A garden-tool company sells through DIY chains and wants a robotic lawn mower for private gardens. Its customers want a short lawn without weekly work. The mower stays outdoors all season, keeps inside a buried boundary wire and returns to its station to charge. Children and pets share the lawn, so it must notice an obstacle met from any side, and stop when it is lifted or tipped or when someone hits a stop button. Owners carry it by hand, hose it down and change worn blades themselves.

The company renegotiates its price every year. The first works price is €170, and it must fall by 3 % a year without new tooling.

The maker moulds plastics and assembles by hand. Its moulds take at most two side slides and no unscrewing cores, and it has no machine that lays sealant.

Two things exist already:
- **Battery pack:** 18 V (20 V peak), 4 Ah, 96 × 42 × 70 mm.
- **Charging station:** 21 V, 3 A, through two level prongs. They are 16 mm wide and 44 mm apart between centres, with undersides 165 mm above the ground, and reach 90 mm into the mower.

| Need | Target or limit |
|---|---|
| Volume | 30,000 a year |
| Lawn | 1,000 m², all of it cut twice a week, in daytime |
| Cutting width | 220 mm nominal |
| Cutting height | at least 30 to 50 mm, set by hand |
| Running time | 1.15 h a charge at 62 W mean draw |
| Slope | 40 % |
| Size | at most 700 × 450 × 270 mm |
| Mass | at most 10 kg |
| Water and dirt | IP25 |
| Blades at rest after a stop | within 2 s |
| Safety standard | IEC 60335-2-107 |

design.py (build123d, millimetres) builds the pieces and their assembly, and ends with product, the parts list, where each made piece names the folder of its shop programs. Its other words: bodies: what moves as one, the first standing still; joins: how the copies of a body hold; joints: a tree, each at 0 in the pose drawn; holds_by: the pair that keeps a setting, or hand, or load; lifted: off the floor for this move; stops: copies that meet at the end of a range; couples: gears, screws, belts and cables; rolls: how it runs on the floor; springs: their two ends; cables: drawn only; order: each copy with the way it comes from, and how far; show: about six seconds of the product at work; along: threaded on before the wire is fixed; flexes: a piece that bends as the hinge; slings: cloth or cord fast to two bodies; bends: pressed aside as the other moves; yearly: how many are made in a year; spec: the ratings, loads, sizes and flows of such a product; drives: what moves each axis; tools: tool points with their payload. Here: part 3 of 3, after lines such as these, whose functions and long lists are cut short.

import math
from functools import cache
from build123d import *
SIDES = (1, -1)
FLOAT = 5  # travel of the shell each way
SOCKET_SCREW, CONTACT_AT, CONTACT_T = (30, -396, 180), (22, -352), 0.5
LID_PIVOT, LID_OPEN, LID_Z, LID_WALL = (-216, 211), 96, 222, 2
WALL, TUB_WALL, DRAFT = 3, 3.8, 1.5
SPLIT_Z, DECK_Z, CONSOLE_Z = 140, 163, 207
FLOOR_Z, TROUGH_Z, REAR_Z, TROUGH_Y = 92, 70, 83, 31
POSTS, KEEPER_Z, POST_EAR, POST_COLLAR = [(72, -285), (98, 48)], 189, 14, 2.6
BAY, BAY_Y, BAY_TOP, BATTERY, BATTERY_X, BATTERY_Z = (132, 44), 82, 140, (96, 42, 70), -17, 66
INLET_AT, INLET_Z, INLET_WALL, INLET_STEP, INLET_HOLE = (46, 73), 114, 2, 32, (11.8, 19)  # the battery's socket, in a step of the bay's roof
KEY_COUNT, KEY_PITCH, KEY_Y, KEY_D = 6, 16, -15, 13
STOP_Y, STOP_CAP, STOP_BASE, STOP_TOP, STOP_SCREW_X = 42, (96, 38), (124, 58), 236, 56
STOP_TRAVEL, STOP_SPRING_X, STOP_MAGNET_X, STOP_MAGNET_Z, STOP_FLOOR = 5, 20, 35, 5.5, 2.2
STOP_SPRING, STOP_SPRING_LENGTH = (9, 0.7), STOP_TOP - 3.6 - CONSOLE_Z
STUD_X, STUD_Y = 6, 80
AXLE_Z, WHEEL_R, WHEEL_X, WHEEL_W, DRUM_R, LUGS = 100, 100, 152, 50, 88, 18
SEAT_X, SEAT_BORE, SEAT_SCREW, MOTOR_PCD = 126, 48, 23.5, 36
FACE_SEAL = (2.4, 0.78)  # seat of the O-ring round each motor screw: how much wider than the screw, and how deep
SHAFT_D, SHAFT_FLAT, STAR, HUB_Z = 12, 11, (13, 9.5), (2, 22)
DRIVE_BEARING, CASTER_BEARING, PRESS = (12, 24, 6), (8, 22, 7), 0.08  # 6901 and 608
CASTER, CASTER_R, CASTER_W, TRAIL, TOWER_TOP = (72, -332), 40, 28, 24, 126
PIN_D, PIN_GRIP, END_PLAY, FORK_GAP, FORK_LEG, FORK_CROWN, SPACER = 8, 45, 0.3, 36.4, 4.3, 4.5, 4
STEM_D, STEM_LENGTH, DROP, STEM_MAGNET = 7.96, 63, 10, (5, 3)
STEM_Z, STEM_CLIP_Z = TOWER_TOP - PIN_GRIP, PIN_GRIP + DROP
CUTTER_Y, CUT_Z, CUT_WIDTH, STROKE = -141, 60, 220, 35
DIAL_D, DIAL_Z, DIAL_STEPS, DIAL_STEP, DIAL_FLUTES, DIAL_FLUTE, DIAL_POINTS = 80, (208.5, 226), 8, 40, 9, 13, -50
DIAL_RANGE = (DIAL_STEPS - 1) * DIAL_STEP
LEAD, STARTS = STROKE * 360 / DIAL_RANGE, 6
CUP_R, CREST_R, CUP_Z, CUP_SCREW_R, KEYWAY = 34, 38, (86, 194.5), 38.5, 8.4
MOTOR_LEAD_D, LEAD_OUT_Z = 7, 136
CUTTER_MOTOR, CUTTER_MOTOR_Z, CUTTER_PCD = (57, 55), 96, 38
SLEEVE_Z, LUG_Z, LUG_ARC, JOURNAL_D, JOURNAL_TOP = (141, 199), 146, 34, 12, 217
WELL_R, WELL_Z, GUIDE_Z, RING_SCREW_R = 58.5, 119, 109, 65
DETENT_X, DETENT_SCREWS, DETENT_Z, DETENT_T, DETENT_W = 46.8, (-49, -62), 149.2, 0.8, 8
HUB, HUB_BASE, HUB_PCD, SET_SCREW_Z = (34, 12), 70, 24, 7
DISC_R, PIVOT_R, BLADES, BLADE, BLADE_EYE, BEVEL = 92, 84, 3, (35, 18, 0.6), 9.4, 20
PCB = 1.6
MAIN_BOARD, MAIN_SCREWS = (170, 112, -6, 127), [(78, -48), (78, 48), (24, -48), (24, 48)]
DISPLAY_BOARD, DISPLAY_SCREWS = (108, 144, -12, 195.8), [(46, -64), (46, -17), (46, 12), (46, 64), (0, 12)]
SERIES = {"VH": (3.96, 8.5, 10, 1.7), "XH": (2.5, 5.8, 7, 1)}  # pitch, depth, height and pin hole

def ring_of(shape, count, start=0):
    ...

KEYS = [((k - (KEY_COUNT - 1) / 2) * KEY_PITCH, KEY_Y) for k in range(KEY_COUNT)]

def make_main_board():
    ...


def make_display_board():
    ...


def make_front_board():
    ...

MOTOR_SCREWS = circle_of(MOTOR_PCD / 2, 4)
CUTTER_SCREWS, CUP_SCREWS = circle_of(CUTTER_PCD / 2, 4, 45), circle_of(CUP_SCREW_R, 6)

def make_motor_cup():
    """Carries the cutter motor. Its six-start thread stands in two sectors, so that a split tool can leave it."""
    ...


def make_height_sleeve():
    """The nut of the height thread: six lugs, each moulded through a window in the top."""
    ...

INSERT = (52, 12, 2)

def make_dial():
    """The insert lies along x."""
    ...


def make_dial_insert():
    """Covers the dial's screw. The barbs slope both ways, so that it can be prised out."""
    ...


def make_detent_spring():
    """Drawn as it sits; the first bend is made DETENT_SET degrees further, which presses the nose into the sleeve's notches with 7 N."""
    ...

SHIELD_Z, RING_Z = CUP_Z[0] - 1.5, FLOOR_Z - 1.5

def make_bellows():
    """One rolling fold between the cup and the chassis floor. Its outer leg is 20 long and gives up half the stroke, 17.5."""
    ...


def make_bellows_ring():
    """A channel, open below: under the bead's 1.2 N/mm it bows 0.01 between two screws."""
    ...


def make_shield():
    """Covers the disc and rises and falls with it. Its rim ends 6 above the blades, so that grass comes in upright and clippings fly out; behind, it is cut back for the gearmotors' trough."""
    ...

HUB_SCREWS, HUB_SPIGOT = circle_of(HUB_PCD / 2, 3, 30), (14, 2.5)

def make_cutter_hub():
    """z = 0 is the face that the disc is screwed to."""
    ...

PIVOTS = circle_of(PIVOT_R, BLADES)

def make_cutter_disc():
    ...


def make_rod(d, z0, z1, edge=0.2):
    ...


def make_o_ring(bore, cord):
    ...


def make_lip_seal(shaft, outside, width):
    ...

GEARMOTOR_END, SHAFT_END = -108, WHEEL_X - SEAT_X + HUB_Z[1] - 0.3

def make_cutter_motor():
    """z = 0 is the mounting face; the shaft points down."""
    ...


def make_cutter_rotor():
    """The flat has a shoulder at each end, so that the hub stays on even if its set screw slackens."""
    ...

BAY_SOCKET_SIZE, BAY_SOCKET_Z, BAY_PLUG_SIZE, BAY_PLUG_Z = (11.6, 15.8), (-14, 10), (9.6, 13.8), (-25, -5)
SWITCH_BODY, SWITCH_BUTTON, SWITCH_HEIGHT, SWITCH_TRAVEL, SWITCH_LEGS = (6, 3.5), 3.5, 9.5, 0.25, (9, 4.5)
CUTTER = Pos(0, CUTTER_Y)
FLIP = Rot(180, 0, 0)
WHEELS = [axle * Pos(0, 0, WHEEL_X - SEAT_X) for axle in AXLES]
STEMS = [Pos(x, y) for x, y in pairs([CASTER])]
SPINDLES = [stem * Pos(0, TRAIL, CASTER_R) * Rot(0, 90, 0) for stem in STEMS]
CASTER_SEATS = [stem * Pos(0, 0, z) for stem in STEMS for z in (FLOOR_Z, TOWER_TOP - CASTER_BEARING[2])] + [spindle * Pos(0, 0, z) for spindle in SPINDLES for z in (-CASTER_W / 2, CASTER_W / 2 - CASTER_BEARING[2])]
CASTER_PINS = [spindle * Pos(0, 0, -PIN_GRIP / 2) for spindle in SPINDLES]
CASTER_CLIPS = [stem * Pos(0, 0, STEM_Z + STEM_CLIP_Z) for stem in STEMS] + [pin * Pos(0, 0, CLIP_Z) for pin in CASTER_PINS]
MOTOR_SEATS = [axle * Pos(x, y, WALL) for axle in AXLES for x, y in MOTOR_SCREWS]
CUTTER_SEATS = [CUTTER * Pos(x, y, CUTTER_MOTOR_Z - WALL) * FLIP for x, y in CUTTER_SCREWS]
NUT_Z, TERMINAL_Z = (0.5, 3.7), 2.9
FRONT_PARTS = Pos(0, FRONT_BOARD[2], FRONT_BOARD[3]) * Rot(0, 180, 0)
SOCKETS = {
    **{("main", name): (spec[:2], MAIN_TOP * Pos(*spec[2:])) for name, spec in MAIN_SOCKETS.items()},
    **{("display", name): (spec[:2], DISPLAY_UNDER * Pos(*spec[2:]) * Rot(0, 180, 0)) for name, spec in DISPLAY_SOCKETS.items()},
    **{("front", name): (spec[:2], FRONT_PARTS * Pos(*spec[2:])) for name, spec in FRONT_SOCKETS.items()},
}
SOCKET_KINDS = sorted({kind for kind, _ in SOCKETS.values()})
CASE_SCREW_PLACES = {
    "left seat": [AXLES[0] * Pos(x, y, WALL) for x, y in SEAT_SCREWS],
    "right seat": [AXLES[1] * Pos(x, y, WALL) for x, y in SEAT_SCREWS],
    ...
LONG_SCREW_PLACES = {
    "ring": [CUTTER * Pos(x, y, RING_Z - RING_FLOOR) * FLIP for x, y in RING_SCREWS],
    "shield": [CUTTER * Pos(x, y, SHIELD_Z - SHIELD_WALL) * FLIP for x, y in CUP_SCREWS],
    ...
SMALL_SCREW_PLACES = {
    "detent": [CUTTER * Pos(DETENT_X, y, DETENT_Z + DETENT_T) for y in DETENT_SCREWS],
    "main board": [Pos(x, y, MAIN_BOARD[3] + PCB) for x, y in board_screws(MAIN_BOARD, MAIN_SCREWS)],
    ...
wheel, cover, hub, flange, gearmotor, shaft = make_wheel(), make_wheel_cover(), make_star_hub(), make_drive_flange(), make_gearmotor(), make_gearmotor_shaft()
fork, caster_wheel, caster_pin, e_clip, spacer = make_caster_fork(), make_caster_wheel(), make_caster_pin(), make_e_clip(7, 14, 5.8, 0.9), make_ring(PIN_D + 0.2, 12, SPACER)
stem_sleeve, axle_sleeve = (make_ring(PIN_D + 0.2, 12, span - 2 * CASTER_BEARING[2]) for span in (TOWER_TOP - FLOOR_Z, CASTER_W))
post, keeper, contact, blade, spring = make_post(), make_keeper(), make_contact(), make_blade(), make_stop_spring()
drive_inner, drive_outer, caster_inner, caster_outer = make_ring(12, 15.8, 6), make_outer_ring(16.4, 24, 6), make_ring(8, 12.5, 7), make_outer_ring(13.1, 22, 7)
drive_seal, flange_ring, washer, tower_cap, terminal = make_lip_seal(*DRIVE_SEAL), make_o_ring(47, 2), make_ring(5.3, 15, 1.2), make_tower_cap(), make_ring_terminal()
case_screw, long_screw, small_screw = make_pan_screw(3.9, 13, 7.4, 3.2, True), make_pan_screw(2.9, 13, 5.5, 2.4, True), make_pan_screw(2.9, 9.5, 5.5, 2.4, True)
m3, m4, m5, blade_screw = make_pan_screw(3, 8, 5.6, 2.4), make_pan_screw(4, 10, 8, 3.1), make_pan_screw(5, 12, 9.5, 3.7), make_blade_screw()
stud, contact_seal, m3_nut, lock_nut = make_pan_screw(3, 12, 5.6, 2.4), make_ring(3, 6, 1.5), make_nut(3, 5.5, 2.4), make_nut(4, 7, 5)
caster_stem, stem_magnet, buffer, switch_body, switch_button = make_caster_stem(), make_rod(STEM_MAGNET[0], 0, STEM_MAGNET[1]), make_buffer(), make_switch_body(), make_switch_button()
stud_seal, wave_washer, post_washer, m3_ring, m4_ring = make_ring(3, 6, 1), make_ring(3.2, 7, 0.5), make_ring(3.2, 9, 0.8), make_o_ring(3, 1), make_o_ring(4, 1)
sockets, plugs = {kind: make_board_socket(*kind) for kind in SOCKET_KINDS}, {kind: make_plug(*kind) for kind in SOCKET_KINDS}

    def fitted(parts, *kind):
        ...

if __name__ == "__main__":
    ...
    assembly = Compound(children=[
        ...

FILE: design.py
        *[place * Pos(0, 0, HUB_Z[1] + 3) * washer for place in WHEELS],  # Wheel washer
        *[place * Pos(0, 0, HUB_Z[1] + 4.2) * m5 for place in WHEELS],  # Wheel screw
        *[place * cover for place in WHEELS],  # Wheel cover
        *[stem * fork for stem in STEMS],  # Caster fork
        *[spindle * caster_wheel for spindle in SPINDLES],  # Caster wheel
        *[place * caster_pin for place in CASTER_PINS],  # Caster pin
        *[stem * Pos(0, 0, STEM_Z) * caster_stem for stem in STEMS],  # Caster stem
        *[stem * Pos(0, 0, STEM_Z + STEM_LENGTH - STEM_MAGNET[1]) * stem_magnet for stem in STEMS],  # Stem magnet
        *[place * e_clip for place in CASTER_CLIPS],  # E-clip
        *[place * caster_inner for place in CASTER_SEATS],  # Caster bearing inner
        *[place * caster_outer for place in CASTER_SEATS],  # Caster bearing outer
        *[spindle * Pos(0, 0, z) * spacer for spindle in SPINDLES for z in (-CASTER_W / 2 - SPACER, CASTER_W / 2)],  # Caster spacer
        *[stem * Pos(0, 0, FLOOR_Z + CASTER_BEARING[2]) * stem_sleeve for stem in STEMS],  # Stem sleeve
        *[spindle * Pos(0, 0, CASTER_BEARING[2] - CASTER_W / 2) * axle_sleeve for spindle in SPINDLES],  # Axle sleeve
        *[stem * Pos(0, 0, TOWER_TOP) * tower_cap for stem in STEMS],  # Tower cap
        CUTTER * make_motor_cup(),  # Motor cup-1
        CUTTER * make_height_sleeve(),  # Height sleeve-1
        CUTTER * Pos(0, 0, CONSOLE_Z - 0.7) * make_o_ring(JOURNAL_D, 2),  # Dial O-ring-1
        CUTTER * Rot(0, 0, DIAL_POINTS) * make_dial(),  # Dial-1
        CUTTER * Pos(0, 0, DIAL_Z[1] - INSERT[2]) * Rot(0, 0, DIAL_POINTS) * make_dial_insert(),  # Dial insert-1
        CUTTER * Pos(DETENT_X, DETENT_SCREWS[1], DETENT_Z) * Rot(0, 0, 90) * make_detent_spring(),  # Detent spring-1
        CUTTER * make_bellows(),  # Bellows-1
        CUTTER * Pos(0, 0, RING_Z) * make_bellows_ring(),  # Bellows ring-1
        CUTTER * make_shield(),  # Blade shield-1
        CUTTER * Pos(0, 0, CUTTER_MOTOR_Z) * make_cutter_motor(),  # Cutter motor-1
        CUTTER * Pos(0, 0, CUTTER_MOTOR_Z) * make_cutter_rotor(),  # Cutter rotor-1
        CUTTER * Pos(0, 0, CUP_Z[0] + 8) * FLIP * make_lip_seal(8, 22, 7),  # Cutter seal-1
        CUTTER * Pos(0, 0, HUB_BASE) * make_cutter_hub(),  # Cutter hub-1
        CUTTER * Pos(0, 3.5, HUB_BASE + SET_SCREW_Z) * Rot(-90, 0, 0) * Pos(0, 0, 12) * make_rod(4, -12, 0, 0.45),  # Set screw-1
        CUTTER * make_cutter_disc(),  # Cutter disc-1
        *[CUTTER * place for place in ring_of(Pos(PIVOT_R, 0, CUT_Z) * blade, BLADES)],  # Blade
        *[CUTTER * Pos(x, y, CUT_Z + 1) * FLIP * blade_screw for x, y in PIVOTS],  # Blade screw
        *[CUTTER * place for place in ring_of(Pos(PIVOT_R, 0, CUT_Z + 1 + WALL) * lock_nut, BLADES)],  # Blade nut
        Pos(0, *MAIN_BOARD[2:]) * make_main_board(),  # Main board-1
        Pos(0, *DISPLAY_BOARD[2:]) * make_display_board(),  # Display board-1
        FRONT_PARTS * Pos(0, 0, -PCB) * make_front_board(),  # Front board-1
        *fitted(sockets, "VH", 2),  # Socket VH2
        *fitted(sockets, "VH", 3),  # Socket VH3
        *fitted(sockets, "VH", 5),  # Socket VH5
        *fitted(sockets, "XH", 2),  # Socket XH2
        *fitted(sockets, "XH", 6),  # Socket XH6
        *fitted(sockets, "XH", 7),  # Socket XH7
        *fitted(sockets, "XH", 8),  # Socket XH8
        *fitted(sockets, "XH", 9),  # Socket XH9
        *fitted(plugs, "VH", 2),  # Plug VH2
        *fitted(plugs, "VH", 3),  # Plug VH3
        *fitted(plugs, "VH", 5),  # Plug VH5
        *fitted(plugs, "XH", 2),  # Plug XH2
        *fitted(plugs, "XH", 6),  # Plug XH6
        *fitted(plugs, "XH", 7),  # Plug XH7
        *fitted(plugs, "XH", 8),  # Plug XH8
        *fitted(plugs, "XH", 9),  # Plug XH9
        *[place * Pos(0, 0, FACE_SEAL[1] / 2 - WALL) * m3_ring for place in MOTOR_SEATS],  # M3 O-ring
        *[place * Pos(0, 0, FACE_SEAL[1] / 2 - WALL) * m4_ring for place in CUTTER_SEATS],  # M4 O-ring
        *[place * m3 for place in MOTOR_SEATS],  # M3 screw
        *[place * m4 for place in CUTTER_SEATS],  # M4 screw
        *[CUTTER * Pos(x, y, HUB_BASE - WALL) * FLIP * m4 for x, y in HUB_SCREWS],  # M4 screw
        *[place * case_screw for places in CASE_SCREW_PLACES.values() for place in places],  # Case screw
        *[place * long_screw for places in LONG_SCREW_PLACES.values() for place in places],  # Long screw
        *[place * small_screw for places in SMALL_SCREW_PLACES.values() for place in places],  # Small screw
    ])


def copies(name, *numbers):
    return [f"{name}-{n}" for n in numbers]


def screws(job):
    """The thread-forming screws of one job."""
    name, places = next(kind for kind in (("Case screw", CASE_SCREW_PLACES), ("Long screw", LONG_SCREW_PLACES), ("Small screw", SMALL_SCREW_PLACES)) if job in kind[1])
    first = 1 + sum(len(places[earlier]) for earlier in list(places)[: list(places).index(job)])
    return copies(name, *range(first, first + len(places[job])))


def connector(part, key):
    kind = SOCKETS[key][0]
    return f"{part} {kind[0]}{kind[1]}-{[k for k in SOCKETS if SOCKETS[k][0] == kind].index(key) + 1}"


def on_board(part, board_name):
    return [connector(part, key) for key in SOCKETS if key[0] == board_name]


def plug_end(key, leaving=False):
    """A cable's point on top of a plug."""
    (series, _), place = SOCKETS[key]
    top, way = (place * Pos(0, 0, SERIES[series][2] + 3)).position, Plane(place).z_dir * (1 if leaving else -1)
    return ["chassis", [round(v, 1) for v in top], [round(v) for v in way]]


def made(name, material, finish, **more):
    return {name: {"folder": name.lower().replace(" ", "_"), "material": material, "finish": finish, **more}}


def put(what, way=None, travel=30, **more):
    return {"put": [what] if isinstance(what, str) else what, **({"from": way, "travel": travel} if way else {}), **more}


def tapped(d, pitch, places, z0, z1):
    return [{"male": False, "d": d, "pitch": pitch, "from": [x, y, z0], "to": [x, y, z1]} for x, y in places]


UP, DOWN, LEFT, RIGHT, FORWARD, BACK = [0, 0, 1], [0, 0, -1], [1, 0, 0], [-1, 0, 0], [0, -1, 0], [0, 1, 0]
GREY, RED, BLACK, DARK = "#8f8f8f plastic", "#e23a50 plastic", "#202020 plastic", "#3e3e3e plastic"
GEARMOTOR = "planetary gear motor 32 mm, 18 V 15 W, 169:1, 32 rpm, 3 N m, Hall encoder"
CUTTER_DRIVE = "brushless motor 57 mm, 18 V 60 W, 3100 rpm, Hall sensors, thermistor in the winding"
KEY_SWITCH = "tactile switch 6 x 6 x 9.5, surface mount, 1.6 N"
HANDS = [("left", 1, 1), ("right", 2, -1)]
KEY_NUMBERS = range(1, KEY_COUNT + 1)
CHARGE_JOINT, CUTTER_JOINT = [0, -334, 122], [24, -54, 182]  # where the cores leave the sheaths of these two leads


def drive_steps(hand, n, side):
    """A pilot centres the sleeve, and the shaft is drawn in by its end thread against a tube on the outboard inner ring. The seal goes in afterwards, over a thimble that covers the flat."""
    out, inward = [side, 0, 0], [-side, 0, 0]
    return [
        {"group": f"{hand} drive", "steps": [
            put(f"Drive flange-{n}"),
            put([f"Wheel bearing inner-{n}", f"Wheel bearing outer-{n}"], inward),
            put(f"Drive sleeve-{n}", out),
            put([f"Wheel bearing inner-{n + 2}", f"Wheel bearing outer-{n + 2}"], out),
            put(copies("M3 O-ring", *range(4 * n - 3, 4 * n + 1)), inward),
            put([f"Gearmotor-{n}", f"Gearmotor shaft-{n}"], inward, 60),
            put(copies("M3 screw", *range(4 * n - 3, 4 * n + 1)), out),
            put(f"Drive seal-{n}", out),
            put(f"Flange O-ring-{n}", inward, 115)]},
        put(f"@{hand} drive", out, 120),
        put(screws(f"{hand} seat"), out),
    ]


def caster_steps(hand, n, side):
    stem, wheel = (2 * n - 1, 2 * n), (2 * n + 3, 2 * n + 4)
    bearing = lambda k: [f"Caster bearing inner-{k}", f"Caster bearing outer-{k}"]
    return [
        {"group": f"{hand} caster wheel", "steps": [put(f"Caster wheel-{n}"), put(bearing(wheel[0]), RIGHT), put(f"Axle sleeve-{n}", LEFT), put(bearing(wheel[1]), LEFT), put(f"Caster spacer-{stem[0]}", RIGHT), put(f"Caster spacer-{stem[1]}", LEFT)]},
        {"group": f"{hand} caster", "steps": [put(f"Caster fork-{n}"), put(f"Caster stem-{n}", DOWN, 80), put(f"Stem magnet-{n}", UP), put(f"@{hand} caster wheel", DOWN, 70), put(f"Caster pin-{n}", RIGHT, 55), put(f"E-clip-{n + 2}", UP, 12)]},
        put(bearing(stem[0]), DOWN), put(f"Stem sleeve-{n}", UP), put(bearing(stem[1]), UP), put(f"@{hand} caster", DOWN, 70), put(f"E-clip-{n}", RIGHT, 12), put(f"Tower cap-{n}", UP),
    ]


def terminal_steps(first, way):
    own = (first, first + 1)
    return [put(copies("Wave washer", *own), way), put(copies("Terminal nut", *own), way), put(copies("Ring terminal", *own), way), put(copies("Terminal nut", first + 4, first + 5), way)]


def wheel_steps(hand, n, side):
    return [put(f"{name}-{n}", [side, 0, 0], 50) for name in ("Star hub", "Drive wheel", "Wheel washer", "Wheel screw", "Wheel cover")]


product = {
    "name": "Robotic lawn mower",
    "yearly": 30000,
    "pieces": {
        **made("Shell", "ASA", GREY),
        **made("Trim", "ASA", RED),
        **made("Skirt", "PP", DARK),
        **made("Nose socket", "PC-ABS", BLACK),
        **made("Charging contact", "phosphor bronze", "nickel", flexible=True),
        **made("Lid", "PC", "clear"),
        **made("Lid pin", "stainless steel 304", "stainless steel"),
        **made("Shell post", "rubber EPDM", "black rubber"),
        **made("Post keeper", "acetal (POM)", BLACK),
        **made("Lower chassis", "PP-GF30", BLACK),
        **made("Upper chassis", "PC-ABS", BLACK),
        **made("Perimeter seal", "silicone", "#e8e8e8 plastic"),
        **made("Handle", "PP-GF30", DARK),
        **made("Battery hatch", "PP-GF30", BLACK),
        **made("Hatch gasket", "foam", "black rubber"),
        **made("Battery pad", "foam", "black rubber"),
        **made("Overlay", "PET", "clear"),
        **made("Display pane", "PC", "clear"),
        **made("Stop base", "ASA", DARK),
        **made("Stop cap", "ASA", RED),
        **made("Stop spring", "stainless steel 304", "stainless steel"),
        **made("Drive flange", "PA6-GF30", BLACK),
        **made("Star hub", "sintered stainless steel", "stainless steel"),
        **made("Drive wheel", "PP", "#333333 plastic"),
        **made("Wheel cover", "ASA", RED),
        **made("Caster fork", "PA6-GF30", BLACK),
        **made("Caster wheel", "PP-GF30", BLACK),
        **made("Caster pin", "stainless steel 304", "stainless steel"),
        **made("Caster stem", "stainless steel 304", "stainless steel"),
        **made("Motor cup", "PA6-GF30", DARK),
        **made("Height sleeve", "acetal (POM)", "#e6e6dc plastic"),
        **made("Dial", "ASA", RED),
        **made("Dial insert", "ASA", DARK),
        **made("Detent spring", "stainless spring steel 301", "stainless steel", flexible=True),
        **made("Bellows", "rubber EPDM", "black rubber"),
        **made("Bellows ring", "PP-GF30", BLACK),
        **made("Blade shield", "PP-GF30", BLACK),
        **made("Cutter hub", "aluminium 6061-T6", "aluminium", threads=tapped(4, 0.7, HUB_SCREWS, 0, HUB[1]) + [{"male": False, "d": 4, "pitch": 0.7, "from": [0, HUB[0] / 2, SET_SCREW_Z], "to": [0, 4, SET_SCREW_Z]}]),
        **made("Cutter disc", "PA6-GF30", DARK),
        **made("Blade", "stainless steel 420", "stainless steel"),
        **made("Main board", "FR4", "#1f6b35 plastic"),
        **made("Display board", "FR4", "#1f6b35 plastic"),
        **made("Front board", "FR4", "#1f6b35 plastic"),
        "Gearmotor": {"bought": GEARMOTOR, "finish": "zinc steel", "material": "steel", "grams": 490, "threads": tapped(3, 0.5, MOTOR_SCREWS, 0, -6)},
        "Gearmotor shaft": {"bought": GEARMOTOR, "finish": "steel", "material": "steel", "grams": 60, "threads": tapped(5, 0.8, [(0, 0)], SHAFT_END, SHAFT_END - 12)},
        "Cutter motor": {"bought": CUTTER_DRIVE, "finish": "aluminium", "material": "steel", "grams": 540, "threads": tapped(4, 0.7, CUTTER_SCREWS, 0, 8.5)},
        "Cutter rotor": {"bought": CUTTER_DRIVE, "finish": "steel", "material": "steel", "grams": 26},
        "Battery": {"bought": "lithium-ion battery pack 18 V (20 V peak) 4 Ah, 5S2P 18650, with protection board and thermistor", "finish": "#2458b8 plastic", "material": "PVC", "grams": 550},
        "Display": {"bought": "LCD module 128 x 64, I2C, 3.3 V, 70 x 38", "finish": "#8fb5a3 plastic", "material": "glass", "grams": 20},
        **{f"Wheel bearing {ring}": {"bought": "sealed ball bearing 6901-2RS, 12 x 24 x 6", "finish": "steel", "material": "steel", "grams": grams} for ring, grams in (("inner", 4), ("outer", 7))},
        **{f"Caster bearing {ring}": {"bought": "sealed ball bearing 608-2RS, 8 x 22 x 7", "finish": "steel", "material": "steel", "grams": grams} for ring, grams in (("inner", 4), ("outer", 8))},
        "Drive seal": {"bought": "rotary shaft seal 12 x 25 x 7, type A, nbr", "finish": "black rubber", "material": "rubber NBR", "grams": 4},
        "Cutter seal": {"bought": "rotary shaft seal 8 x 22 x 7, type A, nbr", "finish": "black rubber", "material": "rubber NBR", "grams": 5},
        "Flange O-ring": {"bought": "ORING 47x2"},
        **{f"M{d} O-ring": {"bought": f"ORING {d}x1"} for d in (3, 4)},
        "Dial O-ring": {"bought": "ORING 12x2"},
        "Bay socket": {"bought": "Mini-Fit Jr. panel socket, 6 ways, 9 A a contact", "material": "PA6", "finish": "#f0ede0 plastic", "grams": 4},
        "Battery plug": {"bought": "Mini-Fit Jr. latching plug, 6 ways, 9 A a contact", "material": "PA6", "finish": "#f0ede0 plastic", "grams": 3},
        "Key switch": {"bought": KEY_SWITCH, "material": "PA6", "finish": BLACK, "grams": 0.25},
        "Key button": {"bought": KEY_SWITCH, "material": "acetal (POM)", "finish": GREY, "grams": 0.09},
        "Buffer": {"bought": "rubber ferrule 16 x 22 x 20", "finish": "black rubber", "material": "rubber EPDM", "grams": 4.8},
        "Vent": {"bought": "self-adhesive vent 12 mm, waterproof membrane on a PET carrier", "finish": "#e8e8e8 plastic", "material": "PET", "grams": 0.05},
        "Tower cap": {"bought": "rubber end cap 27 x 27", "finish": "black rubber", "material": "rubber EPDM", "grams": 5.3},
        "Shell magnet": {"bought": "MAGNET 10x5"},
        "Stop magnet": {"bought": "MAGNET 10x5"},
        "Stem magnet": {"bought": "MAGNET 5x3"},
        "Catch magnet": {"bought": "MAGNET 5x2"},
        "Lid clip": {"bought": "DIN6799 3.2"},
        "E-clip": {"bought": "DIN6799 7"},
        "Caster spacer": {"bought": "nylon spacer sleeve 8 x 12 x 4", "finish": BLACK, "material": "PA6", "grams": 0.3},
        "Stem sleeve": {"bought": "aluminium spacer sleeve 8 x 12 x 20", "finish": "aluminium", "material": "aluminium", "grams": 3.3},
        "Axle sleeve": {"bought": "aluminium spacer sleeve 8 x 12 x 14", "finish": "aluminium", "material": "aluminium", "grams": 2.3},
        "Drive sleeve": {"bought": "aluminium spacer sleeve 12 x 15 x 5.5", "finish": "aluminium", "material": "aluminium", "grams": 0.9},
        "Wheel washer": {"bought": "large washer M5, ISO 7093", "finish": "stainless steel", "material": "stainless steel 304", "grams": 1.5},
        "Post washer": {"bought": "large washer M3, ISO 7093", "finish": "stainless steel", "material": "stainless steel 304", "grams": 0.35},
        **{name: {"bought": f"{size} stainless, with locking patch", "finish": "stainless steel"} for name, size in (("Wheel screw", "ISO7045 M5x12"), ("M3 screw", "ISO7045 M3x8"), ("M4 screw", "ISO7045 M4x10"), ("Set screw", "ISO4026 M4x12"))},
        **{name: {"bought": f"{size} stainless", "finish": "stainless steel"} for name, size in (("Rain stud", "ISO7045 M3x12"), ("Terminal nut", "ISO4032 M3"))},
        "Contact screw": {"bought": "ISO7045 M3x12 stainless, with sealing patch", "finish": "stainless steel"},
        "Stud seal": {"bought": "EPDM sealing washer 3 x 6 x 1", "finish": "black rubber", "material": "rubber EPDM", "grams": 0.05},
        "Contact seal": {"bought": "EPDM sealing washer 3 x 6 x 1.5", "finish": "black rubber", "material": "rubber EPDM", "grams": 0.05},
        "Wave washer": {"bought": "DIN137 M3"},
        "Ring terminal": {"bought": "ring terminal M3, 1 mm2", "finish": "tin", "material": "copper", "grams": 0.5},
        "Blade screw": {"bought": "mower blade shoulder screw M4 x 9, shoulder 6 x 1", "finish": "stainless steel", "material": "stainless steel 304", "grams": 2.5, "threads": [{"male": True, "d": 4, "pitch": 0.7, "from": [0, 0, 0], "to": [0, 0, -9]}]},
        "Blade nut": {"bought": "ISO10511 M4"},
        "Case screw": {"bought": "TAPPING 3.9x13"},
        "Long screw": {"bought": "TAPPING 2.9x13"},
        "Small screw": {"bought": "TAPPING 2.9x9.5"},
        **{f"Socket {series}{ways}": {"bought": f"JST {series} board socket, {ways} ways", "finish": "#f0ede0 plastic", "material": "PA6", "grams": 0.3 * ways} for series, ways in SOCKET_KINDS},
        **{f"Plug {series}{ways}": {"bought": f"JST {series} crimp plug, {ways} ways", "finish": "#f0ede0 plastic", "material": "PA6", "grams": 0.3 * ways} for series, ways in SOCKET_KINDS},
    },
    "bodies": {
        "chassis": ["Lower chassis-1"],
        **{f"{hand} wheel": [f"{name}-{n}" for name in ("Drive wheel", "Wheel cover", "Star hub", "Gearmotor shaft", "Wheel bearing inner", "Drive sleeve", "Wheel washer", "Wheel screw")] + [f"Wheel bearing inner-{n + 2}"] for hand, n, _ in HANDS},
        **{f"{hand} swivel": [f"Stem sleeve-{n}", *copies("Caster bearing inner", 2 * n - 1, 2 * n)] for hand, n, _ in HANDS},
        **{f"{hand} fork": [*(f"{name}-{n}" for name in ("Caster fork", "Caster stem", "Stem magnet", "Caster pin", "Axle sleeve")), *copies("E-clip", n, n + 2), *copies("Caster spacer", 2 * n - 1, 2 * n), *copies("Caster bearing inner", 2 * n + 3, 2 * n + 4)] for hand, n, _ in HANDS},
        **{f"{hand} caster": [f"Caster wheel-{n}", *copies("Caster bearing outer", 2 * n + 3, 2 * n + 4)] for hand, n, _ in HANDS},
        "dial": ["Height sleeve-1", "Dial-1", "Dial insert-1", *screws("dial")],
        "cup": ["Motor cup-1", "Cutter motor-1", "Cutter seal-1", "Blade shield-1", *screws("shield"), *copies("M4 screw", 1, 2, 3, 4), *copies("M4 O-ring", 1, 2, 3, 4)],
        "disc": ["Cutter disc-1", "Cutter hub-1", "Cutter rotor-1", "Set screw-1", *copies("M4 screw", 5, 6, 7), *copies("Blade screw", 1, 2, 3), *copies("Blade nut", 1, 2, 3)],
        **{f"blade {n}": [f"Blade-{n}"] for n in (1, 2, 3)},
        "posts": copies("Shell post", 1, 2, 3, 4),  # their feet stay on the chassis and their heads go with the shell; a body of their own
        "shell": ["Shell-1", "Trim-1", "Skirt-1", "Nose socket-1", "Shell magnet-1", *copies("Catch magnet", 1, 2), *copies("Post keeper", 1, 2, 3, 4), *(copy for job in ("trim", "skirt", "socket", "keepers") for copy in screws(job))],
        "lid": ["Lid-1", *copies("Lid pin", 1, 2), *copies("Lid clip", 1, 2), *copies("Catch magnet", 3, 4)],
        "stop": ["Stop cap-1", *copies("Stop magnet", 1, 2)],
        **{f"key {n}": [f"Key button-{n}"] for n in KEY_NUMBERS},
    },
    # Each pressed bearing ring or pin is also captive, between a shoulder and a clip, spacer or motor; lip seals, buffers and tower caps hold by their rubber
    "joins": [
        *([f"Wheel cover-{n}", f"Drive wheel-{n}", "snap"] for n in (1, 2)),
        *([copy, f"Drive flange-{n}", "press"] for n in (1, 2) for copy in (*copies("Wheel bearing outer", n, n + 2), f"Drive seal-{n}")),
        *([f"Wheel bearing inner-{k}", f"Gearmotor shaft-{n}", "press"] for n in (1, 2) for k in (n, n + 2)),  # a push fit on the ground h6 shaft, drawn line to line
        *([f"Caster bearing outer-{k}", "Lower chassis-1" if k < 5 else f"Caster wheel-{(k - 3) // 2}", "press"] for k in range(1, 9)),
        *([f"E-clip-{k}", f"{name}-{n}", "snap"] for n in (1, 2) for name, k in (("Caster stem", n), ("Caster pin", n + 2))),
        *([f"{name}-{n}", f"Caster fork-{n}", "press"] for n in (1, 2) for name in ("Caster stem", "Caster pin")),
        *([f"Stem magnet-{n}", f"Caster stem-{n}", "glue"] for n in (1, 2)),
        *([f"Buffer-{n}", "Upper chassis-1", "press"] for n in (1, 2, 3)),
        *([f"Tower cap-{n}", "Lower chassis-1", "press"] for n in (1, 2)),
        *([f"Lid clip-{n}", f"Lid pin-{n}", "snap"] for n in (1, 2)),
        ["Cutter seal-1", "Motor cup-1", "press"],
        ["Dial insert-1", "Dial-1", "snap"],
        ["Shell magnet-1", "Shell-1", "glue"],
        *([f"Stop magnet-{n}", "Stop cap-1", "glue"] for n in (1, 2)),
        *([f"Catch magnet-{n}", "Shell-1" if n < 3 else "Lid-1", "glue"] for n in (1, 2, 3, 4)),
        ["Vent-1", "Upper chassis-1", "glue"],
        ["Overlay-1", "Upper chassis-1", "glue"],
        ["Overlay-1", "Display pane-1", "glue"],
        ["Display pane-1", "Upper chassis-1", "glue"],
        ["Battery pad-1", "Battery-1", "glue"],
        ["Bay socket-1", "Lower chassis-1", "snap"],
        ["Battery plug-1", "Bay socket-1", "snap"],
        *([f"Key switch-{n}", "Display board-1", "solder"] for n in KEY_NUMBERS),
        ["Display-1", "Display board-1", "solder"],
        *([connector("Socket", key), f"{key[0].capitalize()} board-1", "solder"] for key in SOCKETS),
        *([connector("Plug", key), connector("Socket", key), "press"] for key in SOCKETS),  # held by their contacts and a friction latch
    ],

    "joints": [
        *({"name": f"{hand} drive", "type": "hinge", "on": "chassis", "moves": f"{hand} wheel", "at": [side * WHEEL_X, 0, AXLE_Z], "axis": LEFT} for hand, _, side in HANDS),
        *({"name": f"{hand} swivel", "type": "hinge", "on": "chassis", "moves": f"{hand} swivel", "at": [side * CASTER[0], CASTER[1], FLOOR_Z], "axis": UP} for hand, _, side in HANDS),
        # The ground holds each caster up. Lifted level, both drop at once; lifted by the handle or the shell's tail, the mower tips 13 degrees onto its comb, and they have dropped at 17
        *({"name": f"{hand} drop", "type": "slide", "on": f"{hand} swivel", "moves": f"{hand} fork", "at": [side * CASTER[0], CASTER[1], FLOOR_Z], "axis": UP, "range": [-DROP, 0], "holds_by": "load", "lifted": True} for hand, _, side in HANDS),
        *({"name": f"{hand} caster", "type": "hinge", "on": f"{hand} fork", "moves": f"{hand} caster", "at": [side * CASTER[0], CASTER[1] + TRAIL, CASTER_R], "axis": LEFT} for hand, _, side in HANDS),
        {"name": "dial", "type": "hinge", "on": "chassis", "moves": "dial", "at": [0, CUTTER_Y, CONSOLE_Z], "axis": UP, "range": [0, DIAL_RANGE], "holds_by": ["Detent spring-1", "Height sleeve-1"]},
        {"name": "height", "type": "slide", "on": "chassis", "moves": "cup", "at": [0, CUTTER_Y, WELL_Z], "axis": UP, "range": [-STROKE, 0]},
        {"name": "cutter", "type": "hinge", "on": "cup", "moves": "disc", "at": [0, CUTTER_Y, HUB_BASE], "axis": UP},
        *({"name": f"blade {n}", "type": "hinge", "on": "disc", "moves": f"blade {n}", "at": [x, CUTTER_Y + y, CUT_Z], "axis": UP} for n, (x, y) in enumerate(PIVOTS, 1)),
        # The shell floats every way on its four shearing posts, as far as the buffers; two slides
        {"name": "sway", "type": "slide", "on": "chassis", "moves": "posts", "at": [*POSTS[0], KEEPER_Z], "axis": LEFT, "range": [-FLOAT, FLOAT], "flexes": "Shell post-1"},
        {"name": "bump", "type": "slide", "on": "posts", "moves": "shell", "at": [*POSTS[0], KEEPER_Z], "axis": BACK, "range": [-FLOAT, FLOAT], "flexes": "Shell post-1"},
        {"name": "lid", "type": "hinge", "on": "shell", "moves": "lid", "at": [0, *LID_PIVOT], "axis": LEFT, "range": [0, LID_OPEN], "holds_by": "hand"},  # shut, two pairs of magnets hold it; open, it leans on its stop past centre
        {"name": "stop", "type": "slide", "on": "chassis", "moves": "stop", "at": [0, STOP_Y, STOP_TOP], "axis": UP, "range": [-STOP_TRAVEL, 0]},
        *({"name": f"key {n}", "type": "slide", "on": "chassis", "moves": f"key {n}", "at": [x, y, DISPLAY_BOARD[3] + PCB + SWITCH_HEIGHT], "axis": DOWN, "range": [0, SWITCH_TRAVEL]} for n, (x, y) in enumerate(KEYS, 1)),
    ],
    "stops": [
        *({"joint": "dial", "at": end, "between": ["Height sleeve-1", "Upper chassis-1"]} for end in (0, DIAL_RANGE)),
        *({"joint": "lid", "at": end, "between": ["Lid-1", "Shell-1"]} for end in (0, LID_OPEN)),
        {"joint": "stop", "at": 0, "between": ["Stop cap-1", "Stop base-1"]},
        {"joint": "stop", "at": -STOP_TRAVEL, "between": ["Stop cap-1", "Upper chassis-1"]},
        *({"joint": f"{hand} drop", "at": 0, "between": [f"Caster fork-{n}", f"Caster bearing inner-{2 * n - 1}"]} for hand, n, _ in HANDS),
        *({"joint": f"{hand} drop", "at": -DROP, "between": [f"E-clip-{n}", f"Caster bearing inner-{2 * n}"]} for hand, n, _ in HANDS),
        *({"joint": joint, "at": side * FLOAT, "between": ["Shell-1", "Buffer-1"]} for joint in ("bump", "sway") for side in SIDES),
    ],
    "couples": [{"follows": "height", "drive": "dial", "ratio": -LEAD / 360, "starts": STARTS, "between": ["Motor cup-1", "Height sleeve-1"]}],
    "bends": [["Detent spring-1", "Height sleeve-1"]],
    "slings": [["Bellows-1", "chassis", "cup"]],  # a rubber fold that rolls and never gets taut
    "springs": [{"copy": f"Stop spring-{n}", "from": ["chassis", [side * STOP_SPRING_X, STOP_Y, CONSOLE_Z]], "to": ["stop", [side * STOP_SPRING_X, STOP_Y, CONSOLE_Z + STOP_SPRING_LENGTH]]} for _, n, side in HANDS],
    "rolls": {"along": FORWARD, "wheels": [[f"{hand} {joint}", f"{name}-{n}"] for hand, n, _ in HANDS for joint, name in (("drive", "Drive wheel"), ("caster", "Caster wheel"))]},
    "drives": [
        *({"joint": f"{hand} drive", "by": [f"Gearmotor-{n}", f"Gearmotor shaft-{n}"], "rated": 3, "peak": 4.5, "speed": 192} for hand, n, _ in HANDS),
        {"joint": "cutter", "by": ["Cutter motor-1", "Cutter rotor-1"], "rated": 0.18, "peak": 0.4, "speed": 18600},
    ],
    "tools": [{"on": "Cutter disc-1", "at": [0, CUTTER_Y, CUT_Z], "payload_kg": 0}],
    # Rails: VBAT 18 V (21 V full), 13.3 A at most, 15 A fuse, from the battery through the bay's socket to J1, with two 1 mm2 cores and two contacts a pole.
    #   The station's 21 V 3 A comes in from the deck's contacts on J2, through a diode and a switch.
    #   +12V 0.2 A from the step-down converter, for gate drivers and buzzer; +3V3 0.1 A from the regulator, for logic and sensors; a coin cell keeps the clock.
    #   The start key, or more than 11 V from the station, switches the converter on, and the processor holds it on.
    # Cutter motor, 4.2 A, 9.3 A peak, limited to 9.7 A by a comparator: three MOSFET half bridges, by three 0.75 mm2 cores on J3.
    #   Its Hall sensors and thermistor reach the processor by six 0.14 mm2 cores on J4; at 90 C in the winding the mower slows, then rests.
    #   J4 has a seventh way, left empty, so that its lead and a gearmotor's can't be swapped.
    #   J8 has a ninth way, left empty, so that its lead and the front board's can't be swapped.
    # Gearmotors, 1.2 A, limited to 2 A: one DRV8871 each, and their encoders to the processor, by the six-core leads on J5 and J6.
    # Boundary coils, two bump sensors and a lift sensor over each caster: front board, by the eight-core lead on J7.
    # Keys, display, rain studs and both stop sensors: display board, by the eight-core lead on J8. Either stop channel, a parted lead or a reset
    #   clears a latch that gates all three bridges, which cuts off wheels and cutter and brakes them through their windings, until the start key arms it again.
    "cables": [
        # Battery to its plug, with a loop that lets the pack come out first; socket to main board
        {"d": 5, "finish": "red rubber", "through": [["chassis", [BATTERY_X + BATTERY[0] / 2, 92, 104], [1, 0.2, 0]], ["chassis", [46, 96, 104], [1, 0.3, 0]], ["chassis", [61, 100.5, 88.5], DOWN], ["chassis", [53.5, 86.75, 73], [-0.55, -1, 0]], ["chassis", [*INLET_AT, INLET_Z + BAY_PLUG_Z[0]], UP]]},
        {"d": 5, "finish": "red rubber", "through": [["chassis", [*INLET_AT, INLET_Z + BAY_SOCKET_Z[1]], UP], ["chassis", [*INLET_AT, 150], UP], ["chassis", [48, 55.5, 168], FORWARD], ["chassis", [50, 38, 150], DOWN], plug_end(("main", "battery"))]},
        # Charging lead, from the studs under the deck; it is long enough to be plugged in with the case open
        *({"d": 2, "finish": finish, "through": [["chassis", [side * (CONTACT_AT[0] + 10.5), CONTACT_AT[1], DECK_Z - WALL - TERMINAL_Z - 1.5], [side, 0, 0]], ["chassis", [side * 44, CONTACT_AT[1], 142], DOWN], ["chassis", [side * 20, CONTACT_AT[1], 124], [-side, 0, -0.2]], ["chassis", [side, *CHARGE_JOINT[1:]], BACK]]} for side, finish in zip(SIDES, ("red rubber", "black rubber"))),
        {"d": 4.5, "finish": "black rubber", "through": [["chassis", CHARGE_JOINT, BACK], ["chassis", [46, -272, 122], [1, 0.7, 0]], ["chassis", [104, -200, 132], BACK], ["chassis", [111, -50, 152], BACK], ["chassis", [107, -6, 156], [-0.35, 1, 0]], ["chassis", [89, 13, 156.5], [-1, 0.2, 0]], plug_end(("main", "charge"))]},
        # Cutter lead, with a loop for the stroke; it parts into the phases and the sensors
        {"d": MOTOR_LEAD_D, "finish": "black rubber", "through": [["cup", [0, CUTTER_Y + CUTTER_MOTOR[0] / 2, LEAD_OUT_Z], BACK], ["cup", [0, CUTTER_Y + CREST_R, LEAD_OUT_Z], BACK], ["chassis", [0, -68, 158], [0, 0.45, 1]], ["chassis", CUTTER_JOINT, [1, 0.3, 0]]]},
        {"d": 4.5, "finish": "black rubber", "through": [["chassis", CUTTER_JOINT, [1, 0.3, 0]], ["chassis", [41, -47, 164], [0, 0.15, -1]], plug_end(("main", "cutter"))]},
        {"d": 3, "finish": "black rubber", "through": [["chassis", CUTTER_JOINT, [1, 0.3, 0]], ["chassis", [57, -47, 157], [0.2, 0.15, -1]], plug_end(("main", "cutter sensors"))]},
        # Gearmotors, front board, display board and rain studs
        *({"d": 3.5, "finish": "black rubber", "through": [["chassis", [side * (SEAT_X + GEARMOTOR_END + 6), -15, AXLE_Z], FORWARD], ["chassis", [side * 42, -34, 106], [side, 0, 0]], ["chassis", [side * 80, -34, 110], [side, 0, 0.2]], ["chassis", [side * 104, -28, 136], UP], ["chassis", [side * 87, -16, 158], [-side, 0.7, 0]], plug_end(("main", hand))]} for hand, _, side in HANDS),
        {"d": 4, "finish": "grey rubber", "through": [plug_end(("front", "front"), True), ["chassis", [-34, -292, 122], [-0.6, 1, 0]], ["chassis", [-104, -210, 130], BACK], ["chassis", [-100, -100, 146], BACK], ["chassis", [-72, -68, 156], [0.9, 1, 0]], plug_end(("main", "front"))]},
        # The display's lead is 240 long and folds into the console, so that it is plugged in with the upper chassis 150 above its seat
        {"d": 4, "finish": "grey rubber", "through": [plug_end(("display", "display"), True), ["chassis", [-25, 5, 170], FORWARD], ["chassis", [-20, -56, 170], FORWARD], ["chassis", [-35, -72, 169], RIGHT], ["chassis", [-50, -56, 166], BACK], ["chassis", [-52, 20, 157], BACK], plug_end(("main", "display"))]},
        *({"d": 1.4, "finish": "black rubber", "through": [["chassis", [side * (STUD_X + 10.5), STUD_Y, CONSOLE_Z - WALL - TERMINAL_Z - 1.5], [side, 0, 0]], ["chassis", [side * 24, STUD_Y - 4, 189], DOWN], ["chassis", [20 + side, 58, 176], FORWARD], plug_end(("display", "rain"))]} for side in SIDES),
    ],
    "order": [
        put("Lower chassis-1"),
        {"group": "cutter unit", "steps": [put("Motor cup-1"), put("Cutter seal-1", UP, 115), put(copies("M4 O-ring", 1, 2, 3, 4), UP, 115), put(["Cutter motor-1", "Cutter rotor-1"], UP, 135), put(copies("M4 screw", 1, 2, 3, 4), DOWN), put("Bellows-1", DOWN)]},
        put("@cutter unit", DOWN, 115),
        put("Bellows ring-1", DOWN), put(screws("ring"), DOWN),
        put("Height sleeve-1", UP, 56, lead=LEAD, at=[0, CUTTER_Y, LUG_Z]),
        put("Detent spring-1", UP, 60), put(screws("detent"), UP),
        *(step for hand in HANDS for step in drive_steps(*hand) + caster_steps(*hand)),
        {"group": "main board", "steps": [put("Main board-1"), put(on_board("Socket", "main"), UP)]},
        put("@main board", UP), put(screws("main board"), UP), put("Bay socket-1", UP, 50), put(on_board("Plug", "main"), UP),
        {"group": "display board", "steps": [put("Display board-1"), put([f"Key {part}-{n}" for n in KEY_NUMBERS for part in ("switch", "button")], UP), put("Display-1", UP), put(on_board("Socket", "display"), DOWN)]},
        {"group": "front board", "steps": [put("Front board-1"), put(on_board("Socket", "front"), DOWN)]},
        {"group": "stop cap", "steps": [put("Stop cap-1"), put(copies("Stop magnet", 1, 2), DOWN)]},
        {"group": "upper chassis", "steps": [
            put("Upper chassis-1"), put("Display pane-1", UP), put("Overlay-1", UP), put("Vent-1", UP), put(copies("Buffer", 1, 2, 3), UP),
            put(copies("Stud seal", 1, 2), UP), put(copies("Rain stud", 1, 2), UP), *terminal_steps(3, DOWN),
            put(copies("Contact seal", 1, 2), UP), put(copies("Charging contact", 1, 2), UP), put(copies("Contact screw", 1, 2), UP), *terminal_steps(1, DOWN),
            put("@display board", DOWN, 70), put(screws("display board"), DOWN), put("@front board", DOWN), put(screws("front board"), DOWN),
            put(on_board("Plug", "display") + on_board("Plug", "front"), DOWN),
            put(copies("Stop spring", 1, 2), UP), put("@stop cap", UP), put("Stop base-1", UP), put(screws("stop base"), UP),
            put(copies("Shell post", 1, 2, 3, 4), UP), put(copies("Post washer", *range(1, 9)), UP), put(screws("posts"), UP)]},
        put("Perimeter seal-1", UP), put("@upper chassis", UP, 85), put(screws("case"), UP),
        put("Dial O-ring-1", UP), put("Dial-1", UP), put(screws("dial"), UP), put("Dial insert-1", UP),
        put("Handle-1", DOWN), put(screws("handle"), DOWN),
        {"group": "battery", "steps": [put("Battery-1"), put("Battery pad-1", UP)]},
        put("Battery plug-1", DOWN, 40), put("@battery", DOWN, 80), put("Hatch gasket-1", DOWN), put("Battery hatch-1", DOWN), put(screws("hatch"), DOWN),
        put("Cutter hub-1", DOWN), put("Set screw-1", BACK, 16),
        put("Blade shield-1", DOWN), put(screws("shield"), DOWN),
        {"group": "disc", "steps": [put("Cutter disc-1"), put(copies("Blade nut", 1, 2, 3), UP), put(copies("Blade", 1, 2, 3), DOWN), put(copies("Blade screw", 1, 2, 3), DOWN)]},
        put("@disc", DOWN), put(copies("M4 screw", 5, 6, 7), DOWN),
        {"group": "lid", "steps": [put("Lid-1"), put(copies("Catch magnet", 3, 4), DOWN)]},
        {"group": "shell", "steps": [
            put("Shell-1"), put("Trim-1", UP, 60), put(screws("trim"), DOWN), put("Nose socket-1", FORWARD, 60), put(screws("socket"), DOWN), put("Shell magnet-1", DOWN),
            put(copies("Post keeper", 1, 2, 3, 4), DOWN), put(screws("keepers"), DOWN), put(copies("Catch magnet", 1, 2), UP),
            put("@lid", UP), put("Lid pin-1", RIGHT, 29), put("Lid pin-2", LEFT, 29), put(copies("Lid clip", 1, 2), DOWN, 12), put("Skirt-1", DOWN, 50), put(screws("skirt"), DOWN)]},
        *(step for hand in HANDS for step in wheel_steps(*hand)),
        put("@shell", path=[[0, 0, 20], [0, -6, 0], [0, 0, 200]]),
    ],
    "show": [
        {"move": {"lid": 90}, "seconds": 0.8},
        {"move": {"dial": 160}, "seconds": 1},
        {"move": {"lid": 0}, "seconds": 0.7},
        {"move": {"roll": 450, "cutter": 2880}, "seconds": 2.2, "steady": True},
        {"move": {"bump": FLOAT, "cutter": 3240}, "seconds": 0.3},
        {"move": {"bump": 0, "roll": 300, "left swivel": 180, "right swivel": 180, "cutter": 4680}, "seconds": 1.2},
        {"move": {"stop": -STOP_TRAVEL, "cutter": 4860}, "seconds": 0.4},
    ],
    "spec": {"grams": 8800, "size": [405, 624, 242], "volts": 18, "watts": 62, "run_hours": 1.15, "ip": 25},
}
